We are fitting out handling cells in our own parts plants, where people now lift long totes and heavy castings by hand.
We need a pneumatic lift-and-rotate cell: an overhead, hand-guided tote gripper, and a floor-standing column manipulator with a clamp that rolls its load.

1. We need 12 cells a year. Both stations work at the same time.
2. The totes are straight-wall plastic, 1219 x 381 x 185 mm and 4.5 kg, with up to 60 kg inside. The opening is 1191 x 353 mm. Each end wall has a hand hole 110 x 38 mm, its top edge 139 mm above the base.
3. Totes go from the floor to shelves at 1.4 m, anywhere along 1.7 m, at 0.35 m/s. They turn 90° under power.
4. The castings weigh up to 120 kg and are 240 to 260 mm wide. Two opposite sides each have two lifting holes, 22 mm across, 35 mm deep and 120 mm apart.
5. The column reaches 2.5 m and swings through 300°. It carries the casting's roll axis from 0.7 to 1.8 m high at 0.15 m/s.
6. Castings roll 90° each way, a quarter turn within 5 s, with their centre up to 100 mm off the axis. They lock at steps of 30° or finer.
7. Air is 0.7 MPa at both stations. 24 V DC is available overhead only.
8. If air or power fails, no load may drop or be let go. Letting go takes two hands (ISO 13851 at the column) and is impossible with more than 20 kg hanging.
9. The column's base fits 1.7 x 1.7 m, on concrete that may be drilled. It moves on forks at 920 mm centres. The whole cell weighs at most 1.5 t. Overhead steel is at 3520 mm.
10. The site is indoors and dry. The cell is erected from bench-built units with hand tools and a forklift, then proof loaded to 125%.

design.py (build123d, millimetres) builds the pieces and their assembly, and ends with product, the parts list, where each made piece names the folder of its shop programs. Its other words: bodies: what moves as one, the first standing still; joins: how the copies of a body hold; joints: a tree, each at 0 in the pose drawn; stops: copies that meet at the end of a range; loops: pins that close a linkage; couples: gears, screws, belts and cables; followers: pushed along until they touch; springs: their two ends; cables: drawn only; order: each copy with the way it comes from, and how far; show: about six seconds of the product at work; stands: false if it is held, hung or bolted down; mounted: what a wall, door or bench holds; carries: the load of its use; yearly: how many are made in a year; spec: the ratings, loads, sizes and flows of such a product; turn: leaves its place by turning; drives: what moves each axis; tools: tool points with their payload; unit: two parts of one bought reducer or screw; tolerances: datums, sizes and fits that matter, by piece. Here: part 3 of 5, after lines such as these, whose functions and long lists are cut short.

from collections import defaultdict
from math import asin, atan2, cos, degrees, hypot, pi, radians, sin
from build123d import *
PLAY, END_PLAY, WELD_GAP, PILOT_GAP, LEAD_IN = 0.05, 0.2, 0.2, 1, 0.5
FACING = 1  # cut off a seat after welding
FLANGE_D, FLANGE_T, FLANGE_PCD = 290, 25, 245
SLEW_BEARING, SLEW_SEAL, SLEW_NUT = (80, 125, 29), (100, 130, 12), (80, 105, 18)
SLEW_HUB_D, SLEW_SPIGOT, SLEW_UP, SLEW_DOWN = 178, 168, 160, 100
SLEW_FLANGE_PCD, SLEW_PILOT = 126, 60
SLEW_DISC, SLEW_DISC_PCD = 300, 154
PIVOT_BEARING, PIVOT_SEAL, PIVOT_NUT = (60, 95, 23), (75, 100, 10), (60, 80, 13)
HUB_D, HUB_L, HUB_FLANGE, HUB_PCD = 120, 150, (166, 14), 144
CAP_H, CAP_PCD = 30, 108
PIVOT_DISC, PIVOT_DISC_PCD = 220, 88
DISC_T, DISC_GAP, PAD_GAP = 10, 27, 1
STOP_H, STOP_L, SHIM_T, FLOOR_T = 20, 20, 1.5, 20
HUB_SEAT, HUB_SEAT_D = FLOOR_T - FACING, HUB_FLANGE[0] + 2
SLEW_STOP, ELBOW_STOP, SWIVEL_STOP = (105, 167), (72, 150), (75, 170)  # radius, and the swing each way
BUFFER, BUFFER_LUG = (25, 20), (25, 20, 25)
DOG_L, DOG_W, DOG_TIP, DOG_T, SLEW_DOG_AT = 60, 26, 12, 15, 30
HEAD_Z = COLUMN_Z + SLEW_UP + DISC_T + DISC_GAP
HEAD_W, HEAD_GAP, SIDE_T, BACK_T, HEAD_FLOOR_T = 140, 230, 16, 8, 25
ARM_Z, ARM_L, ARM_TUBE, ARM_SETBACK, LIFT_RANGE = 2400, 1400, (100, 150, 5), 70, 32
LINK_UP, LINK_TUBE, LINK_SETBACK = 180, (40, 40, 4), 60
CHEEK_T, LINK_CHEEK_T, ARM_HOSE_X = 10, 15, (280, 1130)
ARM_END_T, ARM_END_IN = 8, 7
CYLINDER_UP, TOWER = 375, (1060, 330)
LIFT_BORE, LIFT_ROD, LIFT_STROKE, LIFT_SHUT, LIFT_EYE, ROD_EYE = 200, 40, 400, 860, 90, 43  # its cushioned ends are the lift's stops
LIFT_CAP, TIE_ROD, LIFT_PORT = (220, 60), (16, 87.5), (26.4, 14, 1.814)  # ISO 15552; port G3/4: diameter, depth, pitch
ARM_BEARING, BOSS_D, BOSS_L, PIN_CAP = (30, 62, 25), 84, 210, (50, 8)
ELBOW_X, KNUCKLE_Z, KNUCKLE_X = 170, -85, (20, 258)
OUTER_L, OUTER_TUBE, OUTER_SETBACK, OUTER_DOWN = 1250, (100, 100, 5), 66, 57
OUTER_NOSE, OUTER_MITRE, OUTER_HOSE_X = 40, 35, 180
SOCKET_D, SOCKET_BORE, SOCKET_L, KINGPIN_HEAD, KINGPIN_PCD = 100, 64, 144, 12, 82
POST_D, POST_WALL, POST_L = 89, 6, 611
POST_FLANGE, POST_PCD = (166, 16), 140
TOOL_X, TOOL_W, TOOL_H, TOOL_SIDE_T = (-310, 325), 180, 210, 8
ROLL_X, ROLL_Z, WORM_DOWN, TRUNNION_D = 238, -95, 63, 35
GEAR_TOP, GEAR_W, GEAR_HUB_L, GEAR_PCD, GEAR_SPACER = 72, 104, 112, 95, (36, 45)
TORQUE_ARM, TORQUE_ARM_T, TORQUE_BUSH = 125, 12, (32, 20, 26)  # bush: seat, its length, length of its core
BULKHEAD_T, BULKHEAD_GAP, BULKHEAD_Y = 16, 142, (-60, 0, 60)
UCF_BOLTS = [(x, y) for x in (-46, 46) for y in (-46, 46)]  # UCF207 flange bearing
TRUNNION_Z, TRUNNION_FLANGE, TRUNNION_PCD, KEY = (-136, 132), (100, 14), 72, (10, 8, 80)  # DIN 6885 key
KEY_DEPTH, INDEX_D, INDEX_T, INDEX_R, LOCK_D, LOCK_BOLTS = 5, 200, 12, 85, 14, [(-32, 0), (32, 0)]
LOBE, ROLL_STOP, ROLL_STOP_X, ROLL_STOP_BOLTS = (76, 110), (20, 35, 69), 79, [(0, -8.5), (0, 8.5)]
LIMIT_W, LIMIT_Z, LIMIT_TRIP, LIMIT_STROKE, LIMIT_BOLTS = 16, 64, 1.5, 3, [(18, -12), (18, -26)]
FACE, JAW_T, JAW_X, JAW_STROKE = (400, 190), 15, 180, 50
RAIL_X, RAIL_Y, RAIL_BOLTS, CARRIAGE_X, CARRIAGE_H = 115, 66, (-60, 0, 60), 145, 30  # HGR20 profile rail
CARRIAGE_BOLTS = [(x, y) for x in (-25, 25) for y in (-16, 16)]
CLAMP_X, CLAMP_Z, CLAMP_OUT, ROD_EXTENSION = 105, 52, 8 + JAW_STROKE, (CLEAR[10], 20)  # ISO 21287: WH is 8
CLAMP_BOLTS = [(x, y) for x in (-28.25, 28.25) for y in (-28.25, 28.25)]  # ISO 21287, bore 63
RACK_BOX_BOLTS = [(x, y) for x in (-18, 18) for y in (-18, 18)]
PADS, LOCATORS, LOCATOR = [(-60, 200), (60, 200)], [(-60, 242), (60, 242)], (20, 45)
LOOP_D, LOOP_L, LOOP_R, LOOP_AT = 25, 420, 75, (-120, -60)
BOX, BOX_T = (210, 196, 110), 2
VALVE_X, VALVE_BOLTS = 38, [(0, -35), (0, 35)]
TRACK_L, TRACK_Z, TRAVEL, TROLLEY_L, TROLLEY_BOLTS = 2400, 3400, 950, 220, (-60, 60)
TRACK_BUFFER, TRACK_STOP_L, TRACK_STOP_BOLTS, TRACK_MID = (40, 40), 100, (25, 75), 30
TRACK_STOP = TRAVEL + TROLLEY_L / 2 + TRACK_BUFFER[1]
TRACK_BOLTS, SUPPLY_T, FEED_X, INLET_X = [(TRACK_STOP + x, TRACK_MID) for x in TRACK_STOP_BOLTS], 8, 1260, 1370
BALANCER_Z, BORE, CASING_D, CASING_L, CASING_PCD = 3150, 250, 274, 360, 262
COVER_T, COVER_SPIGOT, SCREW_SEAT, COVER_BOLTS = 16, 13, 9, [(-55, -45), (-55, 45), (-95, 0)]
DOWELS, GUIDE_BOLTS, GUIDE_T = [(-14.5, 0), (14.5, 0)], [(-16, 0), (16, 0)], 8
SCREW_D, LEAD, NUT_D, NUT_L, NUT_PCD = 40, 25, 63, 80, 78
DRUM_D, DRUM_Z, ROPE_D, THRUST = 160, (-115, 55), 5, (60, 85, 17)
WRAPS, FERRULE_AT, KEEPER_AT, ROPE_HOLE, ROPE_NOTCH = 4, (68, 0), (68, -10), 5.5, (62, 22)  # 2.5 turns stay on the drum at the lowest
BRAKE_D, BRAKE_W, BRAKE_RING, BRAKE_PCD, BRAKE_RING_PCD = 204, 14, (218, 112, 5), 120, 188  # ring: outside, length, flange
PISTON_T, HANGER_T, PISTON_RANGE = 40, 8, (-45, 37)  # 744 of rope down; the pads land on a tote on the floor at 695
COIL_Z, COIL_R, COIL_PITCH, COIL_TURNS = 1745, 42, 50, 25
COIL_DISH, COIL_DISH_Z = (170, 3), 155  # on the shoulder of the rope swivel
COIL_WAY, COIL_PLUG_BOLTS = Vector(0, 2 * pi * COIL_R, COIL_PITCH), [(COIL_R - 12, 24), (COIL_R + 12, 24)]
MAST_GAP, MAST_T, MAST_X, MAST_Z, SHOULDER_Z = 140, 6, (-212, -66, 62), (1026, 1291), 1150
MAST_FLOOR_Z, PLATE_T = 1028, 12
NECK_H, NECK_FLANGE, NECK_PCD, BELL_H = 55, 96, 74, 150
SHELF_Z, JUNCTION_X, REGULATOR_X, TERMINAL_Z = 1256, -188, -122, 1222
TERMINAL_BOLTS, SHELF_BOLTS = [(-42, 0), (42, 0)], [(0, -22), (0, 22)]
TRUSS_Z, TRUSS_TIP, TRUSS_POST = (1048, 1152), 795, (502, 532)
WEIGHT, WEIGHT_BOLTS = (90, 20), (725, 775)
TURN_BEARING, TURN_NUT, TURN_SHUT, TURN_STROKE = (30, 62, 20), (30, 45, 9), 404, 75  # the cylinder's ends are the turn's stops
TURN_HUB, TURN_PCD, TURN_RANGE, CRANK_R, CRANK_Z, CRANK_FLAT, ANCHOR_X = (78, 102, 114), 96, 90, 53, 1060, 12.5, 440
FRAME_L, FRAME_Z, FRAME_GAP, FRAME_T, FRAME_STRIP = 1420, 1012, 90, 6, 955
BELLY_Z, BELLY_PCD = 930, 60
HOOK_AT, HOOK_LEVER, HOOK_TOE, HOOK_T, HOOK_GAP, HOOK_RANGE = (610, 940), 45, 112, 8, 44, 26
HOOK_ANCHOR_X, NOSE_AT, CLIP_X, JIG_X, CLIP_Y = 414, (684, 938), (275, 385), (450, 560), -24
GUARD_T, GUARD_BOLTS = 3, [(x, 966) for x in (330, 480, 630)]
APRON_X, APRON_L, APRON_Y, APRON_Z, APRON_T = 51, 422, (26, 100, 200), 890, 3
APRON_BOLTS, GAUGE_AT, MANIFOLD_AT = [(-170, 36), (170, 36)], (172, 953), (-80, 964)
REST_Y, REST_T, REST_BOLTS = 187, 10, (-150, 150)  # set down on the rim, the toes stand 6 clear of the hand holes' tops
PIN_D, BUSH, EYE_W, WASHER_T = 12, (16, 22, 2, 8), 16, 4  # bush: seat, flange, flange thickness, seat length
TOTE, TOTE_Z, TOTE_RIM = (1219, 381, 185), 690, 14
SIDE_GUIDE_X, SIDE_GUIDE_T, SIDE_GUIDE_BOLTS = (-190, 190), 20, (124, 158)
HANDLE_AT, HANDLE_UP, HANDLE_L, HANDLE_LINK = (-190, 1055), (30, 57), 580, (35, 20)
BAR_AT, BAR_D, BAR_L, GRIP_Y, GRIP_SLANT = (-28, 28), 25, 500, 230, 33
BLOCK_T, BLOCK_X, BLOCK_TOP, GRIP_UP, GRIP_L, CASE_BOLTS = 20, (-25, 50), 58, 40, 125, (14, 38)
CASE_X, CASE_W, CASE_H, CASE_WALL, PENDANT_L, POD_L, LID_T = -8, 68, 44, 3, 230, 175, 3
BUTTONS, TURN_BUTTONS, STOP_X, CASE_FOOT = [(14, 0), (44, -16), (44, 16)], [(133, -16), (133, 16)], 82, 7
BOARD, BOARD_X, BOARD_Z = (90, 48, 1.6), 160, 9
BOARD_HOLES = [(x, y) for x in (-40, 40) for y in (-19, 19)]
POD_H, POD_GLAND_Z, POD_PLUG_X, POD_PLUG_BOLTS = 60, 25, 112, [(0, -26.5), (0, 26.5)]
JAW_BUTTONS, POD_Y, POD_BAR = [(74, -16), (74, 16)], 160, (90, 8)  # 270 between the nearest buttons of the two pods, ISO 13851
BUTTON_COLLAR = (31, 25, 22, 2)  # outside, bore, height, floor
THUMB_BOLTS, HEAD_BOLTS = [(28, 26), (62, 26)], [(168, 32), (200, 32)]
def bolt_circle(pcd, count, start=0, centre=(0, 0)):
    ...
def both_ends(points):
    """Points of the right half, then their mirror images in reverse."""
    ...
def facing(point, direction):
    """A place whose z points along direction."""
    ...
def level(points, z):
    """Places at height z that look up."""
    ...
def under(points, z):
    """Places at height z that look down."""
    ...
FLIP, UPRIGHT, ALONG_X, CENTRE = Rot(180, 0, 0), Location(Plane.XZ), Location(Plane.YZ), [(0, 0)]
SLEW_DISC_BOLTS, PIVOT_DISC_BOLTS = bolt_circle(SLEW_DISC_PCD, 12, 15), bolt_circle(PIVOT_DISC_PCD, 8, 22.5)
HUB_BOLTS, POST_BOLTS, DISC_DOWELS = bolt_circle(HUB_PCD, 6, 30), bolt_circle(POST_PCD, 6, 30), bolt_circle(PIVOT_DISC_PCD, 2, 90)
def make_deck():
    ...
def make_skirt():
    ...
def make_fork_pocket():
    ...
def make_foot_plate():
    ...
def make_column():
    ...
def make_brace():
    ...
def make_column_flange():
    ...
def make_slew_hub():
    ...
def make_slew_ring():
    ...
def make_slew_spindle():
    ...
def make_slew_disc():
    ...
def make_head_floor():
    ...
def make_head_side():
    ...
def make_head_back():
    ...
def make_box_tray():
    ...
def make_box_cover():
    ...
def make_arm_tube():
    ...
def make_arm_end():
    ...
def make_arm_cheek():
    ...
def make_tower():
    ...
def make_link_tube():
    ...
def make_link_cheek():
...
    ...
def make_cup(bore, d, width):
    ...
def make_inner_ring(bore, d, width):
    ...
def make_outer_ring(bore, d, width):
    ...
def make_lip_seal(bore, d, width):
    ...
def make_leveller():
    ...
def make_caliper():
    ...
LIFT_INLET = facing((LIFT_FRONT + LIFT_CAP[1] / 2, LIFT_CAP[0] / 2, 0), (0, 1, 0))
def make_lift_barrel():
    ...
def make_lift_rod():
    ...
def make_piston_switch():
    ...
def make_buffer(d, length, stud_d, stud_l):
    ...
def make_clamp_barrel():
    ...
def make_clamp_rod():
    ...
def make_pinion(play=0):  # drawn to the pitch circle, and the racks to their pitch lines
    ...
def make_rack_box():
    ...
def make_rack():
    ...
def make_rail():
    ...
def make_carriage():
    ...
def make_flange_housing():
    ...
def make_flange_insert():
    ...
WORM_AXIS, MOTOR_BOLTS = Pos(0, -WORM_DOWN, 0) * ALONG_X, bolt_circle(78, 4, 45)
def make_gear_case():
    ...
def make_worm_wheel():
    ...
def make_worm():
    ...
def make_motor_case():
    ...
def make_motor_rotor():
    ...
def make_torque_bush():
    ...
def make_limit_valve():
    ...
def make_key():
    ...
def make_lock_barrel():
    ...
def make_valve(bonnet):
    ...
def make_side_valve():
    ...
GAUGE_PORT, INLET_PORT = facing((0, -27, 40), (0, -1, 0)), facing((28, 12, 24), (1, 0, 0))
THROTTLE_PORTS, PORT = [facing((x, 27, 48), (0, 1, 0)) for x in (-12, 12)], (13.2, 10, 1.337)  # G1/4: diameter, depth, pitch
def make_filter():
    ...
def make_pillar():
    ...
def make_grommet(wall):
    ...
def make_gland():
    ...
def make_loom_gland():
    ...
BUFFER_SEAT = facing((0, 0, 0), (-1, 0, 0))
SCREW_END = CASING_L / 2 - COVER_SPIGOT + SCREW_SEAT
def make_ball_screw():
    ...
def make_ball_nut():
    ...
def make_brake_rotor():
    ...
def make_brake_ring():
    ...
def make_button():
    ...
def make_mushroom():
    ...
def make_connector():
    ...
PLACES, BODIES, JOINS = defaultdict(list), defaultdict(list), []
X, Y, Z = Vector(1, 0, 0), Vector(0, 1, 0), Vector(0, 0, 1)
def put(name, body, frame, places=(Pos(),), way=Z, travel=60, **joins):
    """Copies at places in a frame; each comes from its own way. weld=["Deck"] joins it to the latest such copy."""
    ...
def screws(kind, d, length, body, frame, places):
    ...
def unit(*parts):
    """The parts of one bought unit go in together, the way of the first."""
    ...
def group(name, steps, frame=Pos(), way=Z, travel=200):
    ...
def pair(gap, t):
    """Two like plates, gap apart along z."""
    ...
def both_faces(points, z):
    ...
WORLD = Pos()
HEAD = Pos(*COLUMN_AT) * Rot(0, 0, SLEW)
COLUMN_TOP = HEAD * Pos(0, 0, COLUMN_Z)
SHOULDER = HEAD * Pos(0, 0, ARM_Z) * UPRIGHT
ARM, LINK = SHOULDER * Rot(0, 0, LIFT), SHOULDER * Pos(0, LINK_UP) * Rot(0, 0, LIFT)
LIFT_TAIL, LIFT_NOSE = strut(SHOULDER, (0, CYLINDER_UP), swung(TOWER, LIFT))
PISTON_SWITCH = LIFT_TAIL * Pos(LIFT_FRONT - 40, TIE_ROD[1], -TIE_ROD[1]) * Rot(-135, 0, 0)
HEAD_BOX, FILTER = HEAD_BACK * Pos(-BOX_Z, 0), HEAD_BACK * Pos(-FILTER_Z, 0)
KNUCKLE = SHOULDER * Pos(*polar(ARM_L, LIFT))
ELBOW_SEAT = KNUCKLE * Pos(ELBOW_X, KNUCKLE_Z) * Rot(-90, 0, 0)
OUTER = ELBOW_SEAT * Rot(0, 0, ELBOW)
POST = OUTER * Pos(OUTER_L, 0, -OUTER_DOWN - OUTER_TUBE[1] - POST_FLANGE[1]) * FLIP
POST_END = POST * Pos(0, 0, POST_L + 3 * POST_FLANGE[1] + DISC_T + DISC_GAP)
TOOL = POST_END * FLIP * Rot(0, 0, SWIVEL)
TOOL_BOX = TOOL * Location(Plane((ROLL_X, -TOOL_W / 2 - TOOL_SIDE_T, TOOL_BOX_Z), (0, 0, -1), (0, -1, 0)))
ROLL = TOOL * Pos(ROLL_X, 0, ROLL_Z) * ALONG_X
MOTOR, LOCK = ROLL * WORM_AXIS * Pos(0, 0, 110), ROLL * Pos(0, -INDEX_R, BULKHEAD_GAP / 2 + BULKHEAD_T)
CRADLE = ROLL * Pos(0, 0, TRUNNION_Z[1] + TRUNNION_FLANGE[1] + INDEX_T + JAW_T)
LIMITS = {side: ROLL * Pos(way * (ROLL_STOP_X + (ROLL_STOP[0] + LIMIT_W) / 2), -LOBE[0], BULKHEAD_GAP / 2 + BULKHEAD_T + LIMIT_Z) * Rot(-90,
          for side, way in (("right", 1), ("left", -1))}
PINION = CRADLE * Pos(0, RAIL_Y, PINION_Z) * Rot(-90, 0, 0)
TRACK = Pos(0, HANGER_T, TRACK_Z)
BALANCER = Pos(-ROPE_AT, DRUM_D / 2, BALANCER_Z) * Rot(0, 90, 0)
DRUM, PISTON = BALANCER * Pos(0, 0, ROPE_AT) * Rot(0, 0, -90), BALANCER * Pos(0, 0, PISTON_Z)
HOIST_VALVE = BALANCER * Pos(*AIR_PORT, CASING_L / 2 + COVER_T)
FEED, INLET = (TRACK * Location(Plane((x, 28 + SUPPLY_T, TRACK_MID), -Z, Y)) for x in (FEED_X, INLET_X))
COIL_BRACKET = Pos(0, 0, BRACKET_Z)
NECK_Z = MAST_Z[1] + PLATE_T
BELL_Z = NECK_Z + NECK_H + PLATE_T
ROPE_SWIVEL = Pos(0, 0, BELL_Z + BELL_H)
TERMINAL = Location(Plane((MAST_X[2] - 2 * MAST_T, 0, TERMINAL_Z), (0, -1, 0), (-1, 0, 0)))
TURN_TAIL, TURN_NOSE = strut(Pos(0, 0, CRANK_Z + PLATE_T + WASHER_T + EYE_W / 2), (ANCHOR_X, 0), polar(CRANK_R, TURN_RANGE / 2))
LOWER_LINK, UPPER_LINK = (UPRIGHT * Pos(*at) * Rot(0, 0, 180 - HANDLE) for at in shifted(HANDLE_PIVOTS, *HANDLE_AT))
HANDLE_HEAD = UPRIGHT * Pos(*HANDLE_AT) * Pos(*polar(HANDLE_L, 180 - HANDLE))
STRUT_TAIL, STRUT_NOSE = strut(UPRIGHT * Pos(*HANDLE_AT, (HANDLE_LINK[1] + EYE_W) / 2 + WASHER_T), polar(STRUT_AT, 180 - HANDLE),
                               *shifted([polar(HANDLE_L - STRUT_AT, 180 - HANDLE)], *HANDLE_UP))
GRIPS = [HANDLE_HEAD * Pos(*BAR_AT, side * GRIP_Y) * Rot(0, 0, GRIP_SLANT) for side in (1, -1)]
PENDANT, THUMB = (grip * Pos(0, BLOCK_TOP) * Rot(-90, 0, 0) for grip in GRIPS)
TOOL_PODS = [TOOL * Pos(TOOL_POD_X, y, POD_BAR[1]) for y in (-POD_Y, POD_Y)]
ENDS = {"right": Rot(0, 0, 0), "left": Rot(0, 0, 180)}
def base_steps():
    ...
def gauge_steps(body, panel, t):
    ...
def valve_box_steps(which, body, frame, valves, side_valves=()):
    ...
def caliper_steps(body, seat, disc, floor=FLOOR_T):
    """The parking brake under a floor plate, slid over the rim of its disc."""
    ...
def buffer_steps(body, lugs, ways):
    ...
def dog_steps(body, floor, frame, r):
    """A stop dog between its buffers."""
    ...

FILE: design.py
def head_steps():
    seats, disc, floor = [Pos(0, 0, SLEW_UP - SLEW_SEAL[2]) * FLIP, Pos(0, 0, -SLEW_DOWN)], COLUMN_TOP * Pos(0, 0, SLEW_UP) * Rot(0, 0, 180 + SLEW_DOG_AT), HEAD * Pos(0, 0, HEAD_Z)
    pivot = [*put("Slew hub", "ground", COLUMN_TOP), *put("Slew ring", "ground", COLUMN_TOP, way=-Z, travel=130, weld=["Slew hub"])]
    for seat in seats:
        pivot += unit(put("Slew cup", "ground", COLUMN_TOP * seat, way=-Z, press=["Slew hub"]), put("Slew cone", "head", COLUMN_TOP * seat))
    pivot += [*put("Slew seal", "ground", COLUMN_TOP * Pos(0, 0, SLEW_UP - SLEW_SEAL[2]), press=["Slew hub"]),
              *group("slew disc", [*put("Slew disc", "ground", disc), *put("Slew stop", "ground", disc * Pos(0, 0, DISC_T), weld=["Slew disc"])]),
              *screws("Button screw", 6, 16, "ground", disc, level(SLEW_DISC_BOLTS, DISC_T)),
              *put("Slew spindle", "head", COLUMN_TOP, travel=300),
              *put("Slew nut washer", "head", COLUMN_TOP, under(CENTRE, -SLEW_DOWN)),
              *put("Slew nut", "head", COLUMN_TOP, under(CENTRE, -SLEW_DOWN - SHIM_T))]
    return [
        *group("slew pivot", pivot),
        *screws("Bolt", 16, 50, "ground", COLUMN_TOP, level(bolt_circle(FLANGE_PCD, 8), FLANGE_T)),
        *group("head", [
            *put("Head floor", "head", floor),
            *put("Head side", "head", SHOULDER, pair(HEAD_GAP, SIDE_T), Y, weld=["Head floor"]),
            *put("Head back", "head", HEAD * Pos(-HEAD_W / 2 - BACK_T, 0, ARM_Z) * ALONG_X, way=-Z, weld=["Head floor", "Head side-1", "Head side-2"]),
            *dog_steps("head", "Head floor", floor * Rot(0, 0, SLEW_DOG_AT) * FLIP, SLEW_STOP[0])]),
        *screws("Cap screw", 12, 40, "head", floor, level(bolt_circle(SLEW_FLANGE_PCD, 8, 22.5), HEAD_FLOOR_T)),
        *caliper_steps("head", floor, SLEW_DISC, HEAD_FLOOR_T),
        *put("Filter regulator", "head", FILTER),
        *screws("Cap screw", 6, 14, "head", FILTER, level(VALVE_BOLTS, 6)),
        *valve_box_steps("Head", "head", HEAD_BOX, ["Set-down valve", "Lift valve"])]


def beam_steps(name, body, frame, gap, t, closed=False):
    """A tube with cheeks and a bearing boss at each end."""
    steps = put(f"{name} tube", body, frame * Rot(0, 90, 0))
    for end in (frame, frame * Pos(ARM_L, 0) * Rot(0, 0, 180)):
        if closed:
            steps += put(f"{name} end", body, end * Pos(ARM_SETBACK + ARM_END_IN, 0) * Rot(0, 90, 0), way=-Z, weld=[f"{name} tube"])
        cheeks = put(f"{name} cheek", body, end, pair(gap, t), Y, 160, weld=[f"{name} tube"])
        steps += [*cheeks, *put("Pivot boss", body, end, travel=160, weld=[step["put"][0] for step in cheeks])]
    return steps


def beam_bearing_steps(body, frame, bosses):
    steps = []
    for end, holder, sleeve_name in zip((frame, frame * Pos(ARM_L, 0)), ("head", "knuckle"), bosses):
        near, far = (unit(put("Roller bearing outer", body, end * seat, press=[sleeve_name]), put("Roller bearing inner", holder, end * seat))
                     for seat in both_faces(CENTRE, BOSS_L / 2 - ARM_BEARING[2]))
        steps += [*near, *put("Inner spacer", holder, end * Pos(0, 0, ARM_BEARING[2] - BOSS_L / 2), way=-Z, travel=140), *far]
    return steps


def pin_steps(pin, spacer, body, frame, eye, length, way):
    """Spacers each side of an eye, a pin through all, and its two caps."""
    return [*put(spacer, body, frame, both_faces(CENTRE, eye / 2), way, 130),
            *put(pin, body, frame, travel=length + 10),
            *put("Pin cap", body, frame, both_faces(CENTRE, length / 2)),
            *screws("Bolt", 12, 25, body, frame, both_faces(CENTRE, length / 2 + PIN_CAP[1]))]


def hub_steps(body, inner, seat):
    """A pivot hub with its bearings and seal, bolted into a floor plate."""
    steps = put("Pivot hub", body, seat)
    for place in (Pos(0, 0, PIVOT_SEAL[2]), Pos(0, 0, HUB_L) * FLIP):
        steps += unit(put("Pivot cup", body, seat * place, way=-Z, press=["Pivot hub"]), put("Pivot cone", inner, seat * place))
    return [*group(f"{body} hub", [*steps, *put("Pivot seal", body, seat, way=-Z, press=["Pivot hub"])], seat, travel=330),
            *screws("Cap screw", 10, 30, body, seat, level(HUB_BOLTS, HUB_SEAT + HUB_FLANGE[1]))]


def disc_steps(stop, seat):
    """The disc is screwed down first; then the dowel holes are reamed through it into its seat, and the two are marked as a pair."""
    disc = seat * Pos(0, 0, -DISC_GAP - DISC_T) * Rot(0, 0, 180)
    welded = [*put("Pivot disc", "outer arm", disc), *put(stop, "outer arm", disc * Pos(0, 0, DISC_T), weld=["Pivot disc"])]
    return [*group(f"{stop.lower()} disc", welded, seat, travel=220), *screws("Cap screw", 6, 20, "outer arm", disc, level(PIVOT_DISC_BOLTS, DISC_T)),
            *put("Dowel", "outer arm", disc, level(DISC_DOWELS, -DISC_T), press=["Pivot disc"])]


def preload_steps(body, seat):
    return [*put("Pivot nut washer", "outer arm", seat * Pos(0, 0, HUB_L)),
            *put("Pivot nut", "outer arm", seat * Pos(0, 0, HUB_L + SHIM_T)),
            *put("Hub cap", body, seat * Pos(0, 0, HUB_L)),
            *put("Arm grommet", body, seat * Pos(0, 0, HUB_L + CAP_H), travel=12),
            *screws("Cap screw", 4, 12, body, seat, level(bolt_circle(CAP_PCD, 3), HUB_L + 4)),
            *caliper_steps(body, seat, PIVOT_DISC)]


def arm_steps():
    width, tube = HEAD_GAP + 2 * SIDE_T, OUTER * Pos(0, 0, -OUTER_DOWN - OUTER_TUBE[1] / 2)
    arm = [*beam_steps("Arm", "arm", ARM, ARM_TUBE[0], CHEEK_T, closed=True),
           *put("Tower", "arm", ARM * Pos(TOWER[0], 0), pair(ARM_TUBE[0], CHEEK_T), Y, weld=["Arm tube"]),
           *put("Arm grommet", "arm", ARM, [facing((x, side * ARM_TUBE[1] / 2, 0), Y * side) for side, x in zip((-1, 1), ARM_HOSE_X)], travel=12),
           *beam_bearing_steps("arm", ARM, ["Pivot boss-1", "Pivot boss-2"])]
    link = [*beam_steps("Link", "link", LINK, LINK_TUBE[0], LINK_CHEEK_T), *beam_bearing_steps("link", LINK, ["Pivot boss-3", "Pivot boss-4"])]
    lug = ELBOW_SEAT * FLIP * Pos(ELBOW_STOP[0], 0)
    elbow = [
        *put("Knuckle floor", "knuckle", ELBOW_SEAT),
        *put("Knuckle side", "knuckle", KNUCKLE, pair(HEAD_GAP, SIDE_T), Y, weld=["Knuckle floor"]),
        *put("Knuckle front", "knuckle", KNUCKLE * Pos(KNUCKLE_X[1], 0) * Rot(0, 90, 0), weld=["Knuckle side-1", "Knuckle side-2"]),
        *put("Buffer lug", "knuckle", lug, weld=["Knuckle floor"]), *buffer_steps("knuckle", (lug, lug), (1, -1)),
        *hub_steps("knuckle", "outer arm", ELBOW_SEAT),
        *group("outer arm", [
            *put("Outer tube", "outer arm", tube * ALONG_X),
            *put("Socket plate", "outer arm", tube, pair(OUTER_TUBE[1], CHEEK_T), Y, 130, weld=["Outer tube"]),
            *put("Socket", "outer arm", OUTER, travel=160, weld=["Socket plate-1", "Socket plate-2"]),
            *put("Outer cap", "outer arm", tube * Pos(OUTER_L + OUTER_NOSE, 0) * ALONG_X * Rot(-OUTER_MITRE, 0, 0), weld=["Outer tube"]),
            *put("Post pad", "outer arm", POST * Pos(0, 0, -POST_FLANGE[1]), weld=["Outer tube"]),
            *put("Arm grommet", "outer arm", tube, under([(OUTER_HOSE_X, 0), (OUTER_L, 0)], -OUTER_TUBE[1] / 2), travel=30),
            *disc_steps("Elbow stop", OUTER)], way=-Z),
        *put("Kingpin", "outer arm", OUTER, way=-Z, travel=360),
        *screws("Cap screw", 6, 20, "outer arm", OUTER, under(bolt_circle(KINGPIN_PCD, 3), -DISC_GAP - DISC_T - SOCKET_L - KINGPIN_HEAD)),
        *preload_steps("knuckle", ELBOW_SEAT)]
    return [
        *group("arm", arm, ARM, X),
        *pin_steps("Arm pin", "Outer spacer", "head", SHOULDER, BOSS_L, width, X),
        *group("link", link, LINK, Y, 400),
        *pin_steps("Arm pin", "Outer spacer", "head", SHOULDER * Pos(0, LINK_UP), BOSS_L, width, X),
        *group("elbow", elbow, KNUCKLE, X),
        *pin_steps("Arm pin", "Outer spacer", "knuckle", KNUCKLE, BOSS_L, width, -X),
        *pin_steps("Arm pin", "Outer spacer", "knuckle", KNUCKLE * Pos(0, LINK_UP), BOSS_L, width, -X),
        *unit(put("Lift barrel", "lift barrel", LIFT_TAIL, way=Y, travel=200), put("Lift rod", "lift rod", LIFT_NOSE)),
        *pin_steps("Arm pin", "Eye spacer", "head", SHOULDER * Pos(0, CYLINDER_UP), LIFT_EYE + 2 * END_PLAY, width, -X),
        *pin_steps("Rod pin", "Rod spacer", "arm", ARM * Pos(*TOWER), ROD_EYE + 2 * END_PLAY, ARM_TUBE[0] + 2 * CHEEK_T, X),
        *put("Blocking valve", "lift barrel", LIFT_TAIL * LIFT_INLET),
        *put("Piston switch", "lift barrel", PISTON_SWITCH, clamp=["Lift barrel"])]


def control_steps(name, body, frame, length, height, gland, outlet, buttons, inside=(), collared=()):
    """A pendant or pod: its case with a gland, what lies in it, and its lid with the buttons."""
    steps = [*put(f"{name} case", body, frame),
             *screws("Cap screw", 5, 16, body, frame, level([(x, 0) for x in CASE_BOLTS], CASE_FOOT)),
             *put(gland, body, frame * outlet, travel=12),
             *put(f"{gland} nut", body, frame * outlet * Pos(0, 0, -CASE_WALL) * FLIP, travel=8), *inside]
    top = put(f"{name} lid", body, frame * Pos(0, 0, height))
    for button, points in buttons.items():
        top += [*put(button, body, frame, level(points, height + LID_T)), *put("Button nut", body, frame, under(points, height))]
    return [*steps, *group(top[0]["put"][0].lower(), [*top, *collared], frame, travel=40), *put("Lid screw", body, frame, level(lid_bolts(length), height + LID_T), travel=12)]


def pod_steps(frame, latching):
    seat = frame * Pos(POD_PLUG_X, 0, BOARD_Z)
    inside = [*put("Tube connector", "tool", seat), *put("Board screw", "tool", seat, level(POD_PLUG_BOLTS, BOARD[2]), travel=10)]
    collared = [*put("Button collar", "tool", frame, level(JAW_BUTTONS, POD_H + LID_T)),
                *put("Air button", "tool", frame, level(JAW_BUTTONS, POD_H + LID_T + BUTTON_COLLAR[3])),
                *put("Button nut", "tool", frame, under(JAW_BUTTONS, POD_H))]
    return control_steps("Pod", "tool", frame, POD_L, POD_H, "Loom gland", POD_GLAND, {"Air button": BUTTONS[1:], latching: BUTTONS[:1]}, inside, collared)


def jaw_steps(side):
    frame, jaw = CRADLE * ENDS[side], f"{side} jaw"
    barrel, plate = frame * Pos(CLAMP_X, 0, CLAMP_Z) * ALONG_X, frame * Pos(JAW_X, 0) * ALONG_X
    rails, carriages = (level([(x, -RAIL_Y), (x, RAIL_Y)], -FACING) for x in (RAIL_X, CARRIAGE_X))
    return [*unit(put("Clamp barrel", "cradle", barrel, way=Y, travel=100), put("Clamp rod", jaw, barrel)),
            *screws("Cap screw", 8, 25, "cradle", barrel, level(CLAMP_BOLTS, JAW_T)),
            *put("Rail", "cradle", frame, rails),
            *screws("Cap screw", 5, 20, "cradle", frame, [rail * Pos(x, 0, 9) for rail in rails for x in RAIL_BOLTS]),
            *put("Carriage", jaw, frame, carriages, X, 100),
            *group(jaw, [*put("Jaw", jaw, plate),
                         *put("Jaw foot", jaw, frame * Pos(0, 0, CARRIAGE_H), carriages, -X, weld=["Jaw"])], frame, X),
            *put("Cap screw M5x20", jaw, frame, [carriage * place for carriage in carriages for place in level(CARRIAGE_BOLTS, CARRIAGE_H + JAW_T)], travel=250),
            *put("Jaw pad", jaw, plate, under(PADS, 0)),
            *put("Locator", jaw, plate, under(LOCATORS, 0)), *screws("Cap screw", 8, 25, jaw, plate, level(LOCATORS, JAW_T)),
            *put("Rod extension", jaw, barrel * Pos(0, 0, CLAMP_OUT), way=Y),
            *screws("Cap screw", 10, 45, jaw, plate, level([(0, CLAMP_Z)], JAW_T))]

def centring_steps():
    """Two racks on one pinion keep the jaws, and so the work, centred on the roll axis."""
    box = CRADLE * Pos(0, RAIL_Y)
    ends = {f"{side} jaw": CRADLE * turn * Pos(JAW_X, 0) * ALONG_X * Pos(*end) * turn for (side, turn), end in zip(ENDS.items(), RACK_ENDS)}
    return [*unit(put("Rack box", "cradle", box, way=Y, travel=80), put("Pinion", "pinion", PINION), *[put("Rack", jaw, end) for jaw, end in ends.items()]),
            *screws("Cap screw", 6, 20, "cradle", box, level(RACK_BOX_BOLTS, 8)),
            *[step for jaw, end in ends.items() for step in screws("Cap screw", 8, 25, jaw, end, level(CENTRE, JAW_T))]]


def roll_stop_steps():
    steps = []
    for (side, limit), at, way in zip(LIMITS.items(), ROLL_STOPS, (1, -1)):
        stop = ROLL * Pos(*at, BULKHEAD_GAP / 2 + BULKHEAD_T)
        steps += [*put("Roll stop", "tool", stop), *screws("Cap screw", 8, 35, "tool", stop, under(ROLL_STOP_BOLTS, -BULKHEAD_T)),
                  *unit(put("Limit valve", "tool", limit, way=X * way), put("Limit plunger", f"{side} limit", limit)),
                  *screws("Cap screw", 4, 25, "tool", limit, [facing((way * LIMIT_W / 2, y, z), X * way) for y, z in LIMIT_BOLTS])]
    return steps


def flange_bearing_steps(face):
    return [*unit(put("Flange housing", "tool", face), put("Flange insert", "cradle", face)), *screws("Cap screw", 12, 30, "tool", face, level(UCF_BOLTS, 16))]


def tool_steps():
    thick, faces = POST_FLANGE[1], [ROLL * turn * Pos(0, 0, BULKHEAD_GAP / 2 + BULKHEAD_T) for turn in (Rot(0, 0, 0), Rot(0, 180, 0))]
    eye = ROLL * Pos(0, -TORQUE_ARM, -(GEAR_W + TORQUE_ARM_T) / 2)
    drive = [
        *put("Bulkhead", "tool", faces[0] * Pos(0, 0, -BULKHEAD_T)), *flange_bearing_steps(faces[0]),
        *unit(put("Lock barrel", "tool", LOCK), put("Lock pin", "lock pin", LOCK)),
        *screws("Cap screw", 10, 25, "tool", LOCK, level(LOCK_BOLTS, 12)),
        *roll_stop_steps(),
        *put("Trunnion", "cradle", ROLL, travel=300),
        *put("Gear spacer", "cradle", ROLL * Pos(0, 0, GEAR_HUB_L / 2), way=-Z, travel=240),
        *put("Key", "cradle", ROLL * Pos(0, TRUNNION_D / 2 - KEY_DEPTH) * Rot(-90, 0, 0)),
        *unit(put("Gear case", "tool", ROLL, way=-Z, travel=200), put("Worm wheel", "cradle", ROLL), put("Worm", "worm", ROLL * WORM_AXIS)),
        *unit(put("Motor case", "tool", MOTOR), put("Motor rotor", "worm", MOTOR)),
        *screws("Cap screw", 6, 20, "tool", MOTOR, level(MOTOR_BOLTS, 10)),
        *group("torque arm", [*put("Torque arm", "tool", ROLL * Pos(0, 0, -GEAR_W / 2 - TORQUE_ARM_T)), *put("Torque bush", "tool", eye, press=["Torque arm"])], ROLL, -Z),
        *screws("Button screw", 8, 25, "tool", ROLL, under(GEAR_BOLTS, -GEAR_W / 2 - TORQUE_ARM_T)),
        *put("Gear spacer", "cradle", ROLL, under(CENTRE, -GEAR_HUB_L / 2), travel=90),
        *put("Bulkhead", "tool", faces[1] * Pos(0, 0, -BULKHEAD_T), travel=80), *flange_bearing_steps(faces[1]),
        *screws("Bolt", 12, 60, "tool", faces[1], level([(0, -TORQUE_ARM)], 0)), *put("Lock nut M12", "tool", eye * Pos(0, 0, TORQUE_BUSH[2] / 2), travel=25),
        *screws("Set screw", 6, 10, "cradle", WORLD, [face * facing((27.5, 0, 39), X) for face in faces])]
    tool = [
        *put("Tool top", "tool", TOOL * FLIP),
        *put("Tool side", "tool", TOOL * UPRIGHT, pair(TOOL_W, TOOL_SIDE_T), -Y, 100, weld=["Tool top"]),
        *put("Loop handle", "tool", TOOL * Pos(LOOP_AT[0], 0, LOOP_AT[1]), way=-X, travel=220, weld=["Tool side-1", "Tool side-2"]),
        *put("Pod bar", "tool", TOOL * Pos(TOOL_POD_X, 0), weld=["Tool top"]),
        *dog_steps("tool", "Tool top", TOOL, SWIVEL_STOP[0]),
        *hub_steps("tool", "outer arm", TOOL * FLIP),
        *group("roll drive", drive, way=-Z, travel=260),
        *screws("Cap screw", 8, 35, "tool", TOOL, level(BULKHEAD_BOLTS, 0))]
    return [
        *group("drop post", [
            *put("Drop post", "outer arm", POST * Pos(0, 0, thick)),
            *put("Post flange", "outer arm", POST * Pos(0, 0, thick + POST_L / 2), both_faces(CENTRE, POST_L / 2), weld=["Drop post"])], way=-Z),
        *screws("Cap screw", 10, 30, "outer arm", POST, level(POST_BOLTS, thick)),
        *put("Swivel spindle", "outer arm", POST_END),
        *screws("Cap screw", 10, 30, "outer arm", POST, under(POST_BOLTS, thick + POST_L)),
        *disc_steps("Swivel stop", POST_END),
        *group("tool", tool, way=-Z),
        *preload_steps("tool", TOOL * FLIP),
        *put("Index plate", "cradle", CRADLE * Pos(0, 0, -JAW_T - INDEX_T)),
        *group("cradle", [*put("Face plate", "cradle", CRADLE * Pos(0, 0, -JAW_T)),
                          *put("Clamp bracket", "cradle", CRADLE, [turn * Pos(CLAMP_X, 0) * ALONG_X for turn in ENDS.values()], Y, weld=["Face plate"])], CRADLE),
        *screws("Cap screw", 10, 35, "cradle", CRADLE, level(bolt_circle(TRUNNION_PCD, 4, 45), 0)),
        *jaw_steps("right"), *jaw_steps("left"), *centring_steps(),
        *valve_box_steps("Tool", "tool", TOOL_BOX, ["Logic valve", "Logic valve"], ["Two-hand valve", "Stop valve"]),
        *pod_steps(TOOL_PODS[0], "Air stop button"), *pod_steps(TOOL_PODS[1], "Park button")]


def balancer_steps():
    (air, vent), start = (BALANCER * end for end in both_faces(CENTRE, CASING_L / 2)), DRUM_Z[0]
    face, ring = CASING_L / 2 + COVER_T, vent * Pos(0, 0, -COVER_SPIGOT) * FLIP
    drum = [*put("Drum", "drum", DRUM),
            *put("Rope ferrule", "drum", DRUM * FERRULE_SEAT),
            *screws("Set screw", 6, 10, "drum", DRUM, under([KEEPER_AT], -WRAPS * LEAD - 14.9)),
            *unit(put("Ball nut", "drum", DRUM * Pos(0, 0, start), way=-Z, travel=250), put("Ball screw", "trolley", BALANCER)),
            *screws("Cap screw", 8, 35, "drum", DRUM, under(bolt_circle(NUT_PCD, 6), start - 14)),
            *put("Brake rotor", "drum", DRUM * Pos(0, 0, start), way=-Z, travel=100), *screws("Cap screw", 8, 35, "drum", DRUM, under(BRAKE_BOLTS, start - BRAKE_W)),
            *unit(put("Thrust shaft washer", "drum", DRUM * Pos(0, 0, DRUM_Z[1]), travel=120),
                  put("Thrust housing washer", "piston", DRUM * Pos(0, 0, DRUM_Z[1])))]
    piston = [*put("Piston", "piston", PISTON, glue=["Thrust housing washer"]),  # retaining compound
              *put("Guide band", "piston", PISTON * Pos(0, 0, 5), way=-Z),
              *put("Piston seal", "piston", PISTON * Pos(0, 0, 23.5)),
              *put("Rod seal", "piston", PISTON * Pos(0, 0, PISTON_T - 7), press=["Piston"])]
    balancer = [*drum, *group("piston", piston, BALANCER),
                *put("Dowel", "trolley", BALANCER, both_faces(DOWELS, SCREW_END - 10)),
                *put("Casing", "trolley", BALANCER, way=-Z, travel=400),
                *group("drum cover", [*put("Drum cover", "trolley", vent), *put("Brake ring", "trolley", ring),
                                      *screws("Cap screw", 6, 20, "trolley", ring, level(BRAKE_RING_BOLTS, BRAKE_RING[2]))], vent),
                *group("air cover", [*put("Air cover", "trolley", air), *put("Cover O-ring", "trolley", air * Pos(0, 0, -7), way=-Z),
                                     *put("Screw O-ring", "trolley", air * Pos(0, 0, 3.75 - COVER_SPIGOT), way=-Z)], air),
                *put("Cover washer", "trolley", BALANCER, both_faces(CENTRE, face)),
                *screws("Cap screw", 16, 50, "trolley", BALANCER, both_faces(CENTRE, face + PIN_CAP[1])),
                *put("Port O-ring", "trolley", HOIST_VALVE * Pos(0, 0, 0.75)),
                *put("Hoist valve", "trolley", HOIST_VALVE),
                *screws("Cap screw", 6, 20, "trolley", HOIST_VALVE, level(VALVE_BOLTS, 6)),
                *put("Pressure switch", "trolley", HOIST_VALVE * GAUGE_PORT),
                *put("Check valve", "trolley", HOIST_VALVE * INLET_PORT), *put("Throttle", "trolley", HOIST_VALVE, THROTTLE_PORTS)]
    stops = {end: TRACK * turn * Pos(TRACK_STOP, 0, TRACK_MID) for end, turn in ENDS.items()}
    side, bracket, bolts = TRACK * UPRIGHT, COIL_BRACKET, [(x, -65) for x in TROLLEY_BOLTS]
    return [*unit(put("Track", "ground", TRACK), put("Trolley", "trolley", TRACK)),
            *[step for end, stop in stops.items() for step in group(f"{end} track stop", [*put("Track stop", "ground", stop), *put("Track buffer", "ground", stop * BUFFER_SEAT)], stop, X)],
            *put("Supply plate", "ground", side * Pos(0, 0, -28 - SUPPLY_T), way=-Z),
            *screws("Bolt", 12, 80, "ground", side, level(both_ends(TRACK_BOLTS), 28)),
            *put("Lock nut M12", "ground", side, [*under(TRACK_BOLTS, -28 - SUPPLY_T), *under([(-x, z) for x, z in TRACK_BOLTS], -28)]),
            *put("Filter regulator", "ground", FEED), *screws("Cap screw", 6, 14, "ground", FEED, level(VALVE_BOLTS, 6)),
            *put("Supply socket", "ground", INLET), *screws("Cap screw", 6, 14, "ground", INLET, level(VALVE_BOLTS, 6)),
            *group("hanger", [*put("Hanger spine", "trolley", side * Pos(0, 0, 4)),
                              *put("Hanger plate", "trolley", BALANCER, pair(2 * face, HANGER_T), X, 100, weld=["Hanger spine"])], way=-Z),
            *screws("Bolt", 16, 40, "trolley", side, level(bolts, 4 + HANGER_T)), *put("Lock nut M16", "trolley", side, under(bolts, -4)),
            *group("balancer", balancer, way=-Z),
            *screws("Cap screw", 10, 25, "trolley", BALANCER, both_faces(COVER_BOLTS, face + HANGER_T)),
            *screws("Cap screw", 5, 25, "trolley", BALANCER, both_faces(CASING_BOLTS, face)),
            *group("coil bracket", [*put("Coil bracket", "trolley", bracket),
                                    *put("Rope guide", "trolley", bracket, way=-Z), *screws("Cap screw", 4, 12, "trolley", bracket, under(GUIDE_BOLTS, -GUIDE_T)),
                                    *put("Coil plug", "trolley", bracket, way=-Z), *screws("Cap screw", 5, 16, "trolley", bracket, level(COIL_PLUG_BOLTS, 4))], way=-Z),
            *screws("Cap screw", 5, 12, "trolley", bracket, under(COIL_BOLTS, 0)),
            *put("Coiled lead", "trolley", Pos(0, 0, COIL_Z), way=-Y, travel=150),
            *unit(put("Swivel body", "rope end", ROPE_SWIVEL, way=-Z), put("Swivel rotor", "mast", ROPE_SWIVEL)),
            *put("Coil dish", "rope end", ROPE_SWIVEL * Pos(0, 0, COIL_DISH_Z), way=-X, travel=180, glue=["Swivel body"])]


def bush_steps(name, body, frame, width, holder):
    return put(name, body, frame, both_faces(CENTRE, width / 2), press=[holder])


def hook_steps(side):
    plane, hook = ENDS[side] * UPRIGHT, f"{side} hook"
    pivot, tail = plane * Pos(*HOOK_AT), plane * Pos(*HOOK_ANCHOR)
    lever = pivot * Pos(0, HOOK_LEVER)
    return [*group(hook, [
                *put("Hook hub", hook, pivot * Pos(0, 0, -HOOK_HUB_L / 2)),
                *put("Hook", hook, pivot, pair(HOOK_GAP, HOOK_T)[::-1], travel=90, weld=["Hook hub"]),
                *bush_steps("Hook bush", hook, pivot, HOOK_HUB_L, "Hook hub"),
                *put("Frame pin", "frame", pivot, travel=100),
                *group(f"{hook} cylinder", [*unit(put("Hook barrel", f"{hook} barrel", tail), put("Hook rod", f"{hook} rod", lever)), *put("Lever pin", hook, lever)]),
                *screws("Button screw", 6, 16, hook, lever, both_faces(CENTRE, HOOK_GAP / 2 + HOOK_T)),
                *put("Frame pin", "frame", tail),
                *put("Anchor spacer", "frame", tail, both_faces(CENTRE, EYE_W / 2))], way=-Z),
            *put("Frame pin", "frame", plane * Pos(*NOSE_AT), way=X),
            *screws("Button screw", 6, 16, "frame", plane, both_faces([HOOK_AT, HOOK_ANCHOR, NOSE_AT], FRAME_GAP / 2 + FRAME_T)),
            *put("Guard", "frame", plane, pair(FRAME_GAP + 2 * FRAME_T, GUARD_T)[:1]),
            *put("Guard", "frame", plane, pair(FRAME_GAP + 2 * FRAME_T, GUARD_T)[1:], -Z),
            *screws("Button screw", 5, 8, "frame", plane, both_faces(GUARD_BOLTS, FRAME_GAP / 2 + FRAME_T + GUARD_T))]


def frame_steps():
    top, manifold = FRAME_Z + FRAME_T, UPRIGHT * Pos(*MANIFOLD_AT, FRAME_GAP / 2 + FRAME_T)
    steps = [*put("Belly plate", "frame", Pos(0, 0, BELLY_Z)),
             *put("Frame side", "frame", UPRIGHT, pair(FRAME_GAP, FRAME_T), Y, weld=["Belly plate"]),
             *put("Frame top", "frame", Pos(0, 0, FRAME_Z), weld=["Frame side-1", "Frame side-2"]),
             *put("Tube clip", "frame", WORLD, level(CLIPS, FRAME_Z), -Z),
             *screws("Cap screw", 6, 20, "frame", WORLD, level(CLIPS, top)), *screws("Cap screw", 5, 12, "frame", WORLD, level(JIG_HOLES, top)),
             *hook_steps("right"), *hook_steps("left"),
             *put("Hook manifold", "frame", manifold), *screws("Cap screw", 5, 12, "frame", manifold, level(MANIFOLD_BOLTS, 6))]
    for name, turn in (("Front apron", -90), ("Rear apron", 90)):
        place = Pos(APRON_X, 0) * Rot(0, 0, turn)
        fitted = [*put(name, "frame", place),
                  *put("Rest pad", "frame", place * Pos(REST_Y, 0, APRON_Z - REST_T) * Rot(0, 0, 90), way=-Z),
                  *screws("Button screw", 4, 12, "frame", place, level([(REST_Y, x) for x in REST_BOLTS], APRON_Z + APRON_T)),
                  *put("Side guide", "frame", place, [Pos(0, x + SIDE_GUIDE_T / 2) * UPRIGHT for x in SIDE_GUIDE_X], -Y),
                  *screws("Button screw", 6, 16, "frame", place, level([(y, x) for x in SIDE_GUIDE_X for y in SIDE_GUIDE_BOLTS], APRON_Z + APRON_T))]
        if name == "Front apron":
            fitted += gauge_steps("frame", UPRIGHT * Pos(*GAUGE_AT, APRON_Y[1] + APRON_T), APRON_T)
        steps += [*group(name.lower(), fitted, place, X), *screws("Button screw", 5, 8, "frame", place, level([(y, x) for x, y in APRON_BOLTS], top + APRON_T))]
    return [*steps,
            *put("Turn spindle", "frame", Pos(0, 0, BELLY_Z), way=-Z, travel=170),
            *screws("Cap screw", 8, 20, "frame", WORLD, under(bolt_circle(BELLY_PCD, 4, 45), BELLY_Z - 10))]


def eye_steps(name, tail, nose, holders):
    """A round cylinder on two shoulder screws, each over a hard washer."""
    seats = [(holder, eye * Pos(0, 0, -EYE_W / 2)) for holder, eye in zip(holders, (tail, nose))]
    return [*[step for holder, seat in seats for step in put("Eye washer", holder, seat * Pos(0, 0, -WASHER_T), travel=20)],
            *unit(put(f"{name} barrel", f"{name.lower()} barrel", tail, travel=40), put(f"{name} rod", f"{name.lower()} rod", nose)),
            *[step for holder, seat in seats for step in put("Cylinder screw", holder, seat, travel=36)]]


def mast_steps():
    width, floor = TURN_BEARING[2], Pos(0, 0, MAST_FLOOR_Z)
    hub, sides, trusses = Pos(0, 0, TURN_TOP - TURN_HUB[1] / 2), ["Mast side-1", "Mast side-2"], ["Truss-1", "Truss-2"]
    junction, regulator = Pos(JUNCTION_X, 0, SHELF_Z + 4), Pos(REGULATOR_X, 0, SHELF_Z) * FLIP
    upper, lower = (unit(put("Ball bearing outer", "mast", hub * seat, press=["Turn hub-1"]), put("Ball bearing inner", "frame", hub * seat, press=["Turn spindle-1"]))
                    for seat in both_faces(CENTRE, TURN_HUB[1] / 2 - width))
    return [
        *put("Mast floor", "mast", floor),
        *put("Mast side", "mast", UPRIGHT, pair(MAST_GAP, MAST_T), Y, weld=["Mast floor"]),
        *put("Truss", "mast", UPRIGHT, pair(MAST_GAP - 2 * MAST_T, MAST_T)[:1], X, weld=sides[:1]),
        *put("Truss", "mast", UPRIGHT, pair(MAST_GAP - 2 * MAST_T, MAST_T)[1:], X, weld=sides[1:]),
        *put("Anchor plate", "mast", Pos(ANCHOR_X, 0, CRANK_Z), way=-Z, weld=trusses),
        *put("Mast back", "mast", TERMINAL * Pos(0, 0, -MAST_T), way=-Z, weld=sides),
        *put("Shelf", "mast", Pos(0, 0, SHELF_Z), way=-X, weld=sides),
        *put("Mast top", "mast", Pos(0, 0, MAST_Z[1]), weld=sides),
        *put("Neck", "mast", Pos(0, 0, NECK_Z), weld=["Mast top"]),
        *put("Neck flange", "mast", Pos(0, 0, NECK_Z + NECK_H), weld=["Neck"]),
        *group("turn hub", [*put("Turn hub", "mast", Pos(0, 0, TURN_TOP)), *upper,
                            *put("Turn spacer", "frame", hub * Pos(0, 0, width - TURN_HUB[1] / 2), way=-Z, travel=100), *lower], travel=110),
        *screws("Cap screw", 6, 20, "mast", floor, under(bolt_circle(TURN_PCD, 6), 0)),
        *group("frame", frame_steps(), way=-Z),
        *put("Crank spacer", "frame", Pos(0, 0, TURN_TOP), travel=40),
        *put("Crank", "frame", Pos(0, 0, CRANK_Z), travel=30),
        *put("Turn nut washer", "frame", Pos(0, 0, CRANK_Z + PLATE_T), travel=20),
        *put("Turn nut", "frame", Pos(0, 0, CRANK_Z + PLATE_T + SHIM_T), travel=20),
        *eye_steps("Turn", TURN_TAIL, TURN_NOSE, ("mast", "frame")),
        *put("Trim weight", "mast", Pos(0, 0, TRUSS_Z[0])),
        *screws("Button screw", 6, 16, "mast", UPRIGHT, both_faces([(x, TRUSS_Z[0] + WEIGHT[1] / 2) for x in WEIGHT_BOLTS], MAST_GAP / 2)),
        {"put": put("Valve terminal", "mast", TERMINAL)[0]["put"], "path": [[-20, 0, 0], [0, 0, -25], [-280, 0, 0]]},
        *screws("Cap screw", 5, 16, "mast", TERMINAL, under(TERMINAL_BOLTS, -MAST_T)),
        *put("Junction block", "mast", junction), *screws("Cap screw", 5, 16, "mast", junction, under(SHELF_BOLTS, -4)),
        *put("Tool regulator", "mast", regulator, way=Y, travel=100), *screws("Cap screw", 5, 16, "mast", regulator, under(SHELF_BOLTS, -4)),
        *put("Bell", "mast", Pos(0, 0, BELL_Z)),
        *screws("Cap screw", 8, 25, "mast", WORLD, level(bolt_circle(NECK_PCD, 4, 45), BELL_Z + 14))]


def handle_steps():
    steps, thick = [], HANDLE_LINK[1]
    for body, frame, turn in (("lower link", LOWER_LINK, Pos()), ("upper link", UPPER_LINK, Pos(HANDLE_L, 0) * Rot(0, 0, 180))):
        link = put("Handle link", body, frame * turn * Pos(0, 0, -thick / 2))
        for holder, end in (("mast", frame), ("handle", frame * Pos(HANDLE_L, 0))):
            link += [*bush_steps("Handle bush", body, end, thick, "Handle link"), *put("Handle pin", holder, end, travel=100),
                     *put("Handle spacer", holder, end, both_faces(CENTRE, thick / 2 + BUSH[2] + END_PLAY))]
        steps += group(body, link, frame, X)
    steps += [*screws("Button screw", 8, 16, "mast", UPRIGHT * Pos(*HANDLE_AT), both_faces(HANDLE_PIVOTS, MAST_GAP / 2 + MAST_T)),
              *group("handlebar", [*put("Handlebar", "handle", HANDLE_HEAD * Pos(*BAR_AT, -BAR_L / 2)),
                                   *put("Handle cheek", "handle", HANDLE_HEAD, pair(MAST_GAP, MAST_T)[::-1], travel=340, weld=["Handlebar"])], way=-X),
              *screws("Button screw", 8, 16, "handle", HANDLE_HEAD, both_faces(HANDLE_PIVOTS, MAST_GAP / 2 + MAST_T)),
              *eye_steps("Strut", STRUT_TAIL, STRUT_NOSE, ("lower link", "upper link"))]
    for grip, way in zip(GRIPS, (Z, -Z)):
        stem = grip * facing((BLOCK_X[0], GRIP_UP, 0), -X)
        steps += [*put("Grip clamp", "handle", grip * Pos(0, 0, -BLOCK_T / 2), way=way, clamp=["Handlebar"]),
                  *screws("Cap screw", 8, 35, "handle", grip, [facing((-18, -22, 0), -X)]),
                  *put("Grip stem", "handle", stem), *put("Grip", "handle", stem, travel=140, press=["Grip stem"])]
    board = [*put("Control board", "handle", PENDANT * Pos(BOARD_X, 0, BOARD_Z)),
             *put("Board screw", "handle", PENDANT * Pos(BOARD_X, 0, BOARD_Z), level(BOARD_HOLES, BOARD[2]), travel=10)]
    return [*steps, *put("Bar plug", "handle", HANDLE_HEAD, both_faces([BAR_AT], BAR_L / 2), press=["Handlebar"]),
            *control_steps("Pendant", "handle", PENDANT, PENDANT_L, CASE_H, "Gland", PENDANT_GLAND, {"Push button": BUTTONS + TURN_BUTTONS, "Stop button": [(STOP_X, 0)]}, board),
            *put("Thumb guard", "handle", PENDANT * UPRIGHT, pair(CASE_W, LID_T), Y, 80),
            *put("Head guard", "handle", PENDANT * UPRIGHT, pair(CASE_W, LID_T), Y, 80),
            *put("Lid screw", "handle", PENDANT, cheek_places([*THUMB_BOLTS, *HEAD_BOLTS], LID_T), travel=12),
            *put("Thumb switch", "handle", THUMB), *screws("Cap screw", 5, 12, "handle", THUMB, level([(x, 0) for x in CASE_BOLTS], 4))]


ORDER = [*base_steps(), *head_steps(), *arm_steps(), *tool_steps(), *balancer_steps(),
         *group("tote gripper", [*mast_steps(), *handle_steps()], way=-Z),
         *screws("Set screw", 6, 10, "mast", ROPE_SWIVEL, [facing((18, 0, -14), X)]),
         *put("Tote", "frame", Pos(0, 0, TOTE_Z), way=-Z, travel=100)]  # in use it is taken up with the hooks open


def copies(name, piece):
    return [place * piece for place in PLACES[name]]


if __name__ == "__main__":
    assembly = Compound(children=[
        *copies("Deck", make_deck()),  # Deck
        *copies("Skirt", make_skirt()),  # Skirt
        *copies("Fork pocket", make_fork_pocket()),  # Fork pocket
        *copies("Levelling foot", make_leveller()),  # Levelling foot
        *copies("Floor anchor", turned(0, [(16, 36)])),  # Floor anchor
        *copies("Lock nut M16", make_lock_nut(16, 14.8)),  # Lock nut M16
        *copies("Nut M24", make_nut(24, FLATS[24], 21.5)),  # Nut M24
        *copies("Foot plate", make_foot_plate()),  # Foot plate
        *copies("Column", make_column()),  # Column
        *copies("Brace", make_brace()),  # Brace
        *copies("Column flange", make_column_flange()),  # Column flange
        *copies("Air coupling", turned(0, [(22, 25), (28, 70)], edge=1)),  # Air coupling
        *copies("Bolt M20x50", make_bolt(20, 50)),  # Bolt M20x50
        *copies("Slew hub", make_slew_hub()),  # Slew hub
        *copies("Slew ring", make_slew_ring()),  # Slew ring
        *copies("Slew cup", make_cup(*SLEW_BEARING)),  # Slew cup
        *copies("Slew cone", make_cone(*SLEW_BEARING)),  # Slew cone
        *copies("Slew seal", make_lip_seal(*SLEW_SEAL)),  # Slew seal
        *copies("Slew disc", make_slew_disc()),  # Slew disc
        *copies("Slew stop", make_slew_stop()),  # Slew stop
        *copies("Button screw M6x16", make_button_screw(6, 16)),  # Button screw M6x16
        *copies("Slew spindle", make_slew_spindle()),  # Slew spindle
        *copies("Slew nut washer", make_nut_washer(SLEW_NUT[0])),  # Slew nut washer
        *copies("Slew nut", make_slotted_nut(*SLEW_NUT)),  # Slew nut
        *copies("Bolt M16x50", make_bolt(16, 50)),  # Bolt M16x50
        *copies("Head floor", make_head_floor()),  # Head floor
        *copies("Head side", make_head_side()),  # Head side
        *copies("Head back", make_head_back()),  # Head back
        *copies("Buffer lug", make_buffer_lug()),  # Buffer lug
        *copies("Stop buffer", make_buffer(*BUFFER, 6, 8)),  # Stop buffer
        *copies("Stop dog", make_stop_dog()),  # Stop dog
        *copies("Cap screw M12x40", make_cap_screw(12, 40)),  # Cap screw M12x40
        *copies("Caliper", make_caliper()),  # Caliper
        *copies("Cap screw M8x35", make_cap_screw(8, 35)),  # Cap screw M8x35
        *copies("Filter regulator", make_filter()),  # Filter regulator
        *copies("Cap screw M6x14", make_cap_screw(6, 14)),  # Cap screw M6x14
        *copies("Head box tray", make_box_tray()),  # Head box tray
        *copies("Pillar", make_pillar()),  # Pillar
        *copies("Grommet", make_grommet(BOX_T)),  # Grommet
        *copies("Set-down valve", make_valve(28)),  # Set-down valve
        *copies("Lift valve", make_valve(20)),  # Lift valve
        *copies("Head box cover", make_box_cover()),  # Head box cover
        *copies("Gauge", turned(-22, [(40, 0), (46, 6)], edge=1)),  # Gauge
        *copies("Gauge nut", make_nut(40, 46, 6)),  # Gauge nut
        *copies("Button screw M6x12", make_button_screw(6, 12)),  # Button screw M6x12
        *copies("Arm tube", make_arm_tube()),  # Arm tube
        *copies("Arm end", make_arm_end()),  # Arm end
        *copies("Arm cheek", make_arm_cheek()),  # Arm cheek
        *copies("Pivot boss", make_pivot_boss()),  # Pivot boss
        *copies("Tower", make_tower()),  # Tower
        *copies("Arm grommet", make_grommet(ARM_TUBE[2])),  # Arm grommet
        *copies("Roller bearing outer", make_outer_ring(*ARM_BEARING)),  # Roller bearing outer
        *copies("Roller bearing inner", make_inner_ring(*ARM_BEARING)),  # Roller bearing inner
        *copies("Inner spacer", make_inner_spacer()),  # Inner spacer
        *copies("Link tube", make_link_tube()),  # Link tube
        *copies("Link cheek", make_link_cheek()),  # Link cheek
        *copies("Knuckle floor", make_knuckle_floor()),  # Knuckle floor
        *copies("Knuckle side", make_knuckle_side()),  # Knuckle side
        *copies("Knuckle front", make_knuckle_front()),  # Knuckle front
        *copies("Elbow stop", make_elbow_stop()),  # Elbow stop
        *copies("Pivot hub", make_pivot_hub()),  # Pivot hub
        *copies("Pivot cup", make_cup(*PIVOT_BEARING)),  # Pivot cup
        *copies("Pivot cone", make_cone(*PIVOT_BEARING)),  # Pivot cone
        *copies("Pivot seal", make_lip_seal(*PIVOT_SEAL)),  # Pivot seal
        *copies("Cap screw M10x30", make_cap_screw(10, 30)),  # Cap screw M10x30
        *copies("Outer tube", make_outer_tube()),  # Outer tube
        *copies("Socket plate", make_socket_plate()),  # Socket plate
        *copies("Socket", make_socket()),  # Socket
        *copies("Outer cap", make_outer_cap()),  # Outer cap
        *copies("Post pad", make_post_pad()),  # Post pad
        *copies("Pivot disc", make_pivot_disc()),  # Pivot disc
        *copies("Cap screw M6x20", make_cap_screw(6, 20)),  # Cap screw M6x20
        *copies("Kingpin", make_kingpin()),  # Kingpin
        *copies("Pivot nut washer", make_nut_washer(PIVOT_NUT[0])),  # Pivot nut washer
        *copies("Pivot nut", make_slotted_nut(*PIVOT_NUT)),  # Pivot nut
        *copies("Hub cap", make_hub_cap()),  # Hub cap
        *copies("Cap screw M4x12", make_cap_screw(4, 12)),  # Cap screw M4x12
        *copies("Outer spacer", make_outer_spacer()),  # Outer spacer
        *copies("Arm pin", make_arm_pin()),  # Arm pin
        *copies("Pin cap", make_pin_cap()),  # Pin cap
        *copies("Bolt M12x25", make_bolt(12, 25)),  # Bolt M12x25
        *copies("Lift barrel", make_lift_barrel()),  # Lift barrel
        *copies("Lift rod", make_lift_rod()),  # Lift rod
        *copies("Eye spacer", make_eye_spacer()),  # Eye spacer
        *copies("Rod spacer", make_rod_spacer()),  # Rod spacer
        *copies("Rod pin", make_rod_pin()),  # Rod pin
        *copies("Blocking valve", turned(-LIFT_PORT[1], [(LIFT_PORT[0], 0), (40, 50)], edge=1)),  # Blocking valve
        *copies("Piston switch", make_piston_switch()),  # Piston switch
        *copies("Bulkhead", make_bulkhead()),  # Bulkhead
        *copies("Flange housing", make_flange_housing()),  # Flange housing
        *copies("Flange insert", make_flange_insert()),  # Flange insert
        *copies("Cap screw M12x30", make_cap_screw(12, 30)),  # Cap screw M12x30
        *copies("Lock barrel", make_lock_barrel()),  # Lock barrel
        *copies("Lock pin", turned(10, [(24.9, 20), (LOCK_D, 58)], edge=1)),  # Lock pin
        *copies("Roll stop", make_roll_stop()),  # Roll stop
        *copies("Limit valve", make_limit_valve()),  # Limit valve
        *copies("Limit plunger", turned(-16, [(9, -12), (6, LIMIT_TRIP)], edge=0.5)),  # Limit plunger
        *copies("Cap screw M4x25", make_cap_screw(4, 25)),  # Cap screw M4x25
        *copies("Cap screw M10x25", make_cap_screw(10, 25)),  # Cap screw M10x25
        *copies("Trunnion", make_trunnion()),  # Trunnion
        *copies("Key", make_key()),  # Key

        *copies("Gear case", make_gear_case()),  # Gear case
        *copies("Worm wheel", make_worm_wheel()),  # Worm wheel
        *copies("Worm", make_worm()),  # Worm
        *copies("Motor case", make_motor_case()),  # Motor case
        *copies("Motor rotor", make_motor_rotor()),  # Motor rotor
        *copies("Gear spacer", make_gear_spacer()),  # Gear spacer
        *copies("Torque arm", make_torque_arm()),  # Torque arm
        *copies("Torque bush", make_torque_bush()),  # Torque bush
        *copies("Button screw M8x25", make_button_screw(8, 25)),  # Button screw M8x25
        *copies("Bolt M12x60", make_bolt(12, 60)),  # Bolt M12x60
        *copies("Set screw M6x10", make_set_screw(6, 10)),  # Set screw M6x10
        *copies("Tool top", make_tool_top()),  # Tool top
        *copies("Tool side", make_tool_side()),  # Tool side
        *copies("Loop handle", make_loop_handle()),  # Loop handle
        *copies("Pod bar", make_pod_bar()),  # Pod bar
        *copies("Swivel stop", make_swivel_stop()),  # Swivel stop
        *copies("Drop post", make_drop_post()),  # Drop post
        *copies("Post flange", make_post_flange()),  # Post flange
        *copies("Swivel spindle", make_swivel_spindle()),  # Swivel spindle
        *copies("Index plate", make_index_plate()),  # Index plate
        *copies("Face plate", make_face_plate()),  # Face plate
        *copies("Clamp bracket", make_clamp_bracket()),  # Clamp bracket
        *copies("Cap screw M10x35", make_cap_screw(10, 35)),  # Cap screw M10x35
        *copies("Clamp barrel", make_clamp_barrel()),  # Clamp barrel
        *copies("Clamp rod", make_clamp_rod()),  # Clamp rod
        *copies("Cap screw M8x25", make_cap_screw(8, 25)),  # Cap screw M8x25
        *copies("Rail", make_rail()),  # Rail
        *copies("Cap screw M5x20", make_cap_screw(5, 20)),  # Cap screw M5x20
        *copies("Carriage", make_carriage()),  # Carriage
        *copies("Jaw", make_jaw()),  # Jaw
        *copies("Jaw foot", make_jaw_foot()),  # Jaw foot
        *copies("Jaw pad", turned(-10, [(8, 0), (50, 15)], edge=1)),  # Jaw pad
        *copies("Locator", make_locator()),  # Locator
        *copies("Rod extension", make_rod_extension()),  # Rod extension
        *copies("Cap screw M10x45", make_cap_screw(10, 45)),  # Cap screw M10x45
        *copies("Rack box", make_rack_box()),  # Rack box
        *copies("Pinion", make_pinion()),  # Pinion
        *copies("Rack", make_rack()),  # Rack
        *copies("Tool box tray", make_box_tray()),  # Tool box tray
        *copies("Logic valve", make_valve(8)),  # Logic valve
        *copies("Two-hand valve", make_side_valve()),  # Two-hand valve
        *copies("Stop valve", make_side_valve()),  # Stop valve
        *copies("Tool box cover", make_box_cover()),  # Tool box cover
        *copies("Tube connector", make_connector()),  # Tube connector
        *copies("Board screw", make_tapping_screw(8)),  # Board screw
        *copies("Pod case", make_pod_case()),  # Pod case
        *copies("Cap screw M5x16", make_cap_screw(5, 16)),  # Cap screw M5x16
        *copies("Gland", make_gland()),  # Gland
        *copies("Gland nut", make_nut(12, 18, 6)),  # Gland nut
        *copies("Loom gland", make_loom_gland()),  # Loom gland
        *copies("Loom gland nut", make_nut(25, 32, 6)),  # Loom gland nut
        *copies("Pod lid", make_pod_lid()),  # Pod lid
        *copies("Button collar", make_button_collar()),  # Button collar
        *copies("Air button", make_button()),  # Air button
        *copies("Air stop button", make_mushroom()),  # Air stop button
        *copies("Park button", make_button()),  # Park button
        *copies("Button nut", make_nut(16, 19, 4)),  # Button nut
        *copies("Lid screw", make_tapping_screw(9.5)),  # Lid screw
        *copies("Drum", make_drum()),  # Drum
        *copies("Rope ferrule", turned(0, [(9.8, 24)])),  # Rope ferrule
        *copies("Ball nut", make_ball_nut()),  # Ball nut
        *copies("Ball screw", make_ball_screw()),  # Ball screw
        *copies("Brake rotor", make_brake_rotor()),  # Brake rotor
        *copies("Brake ring", make_brake_ring()),  # Brake ring
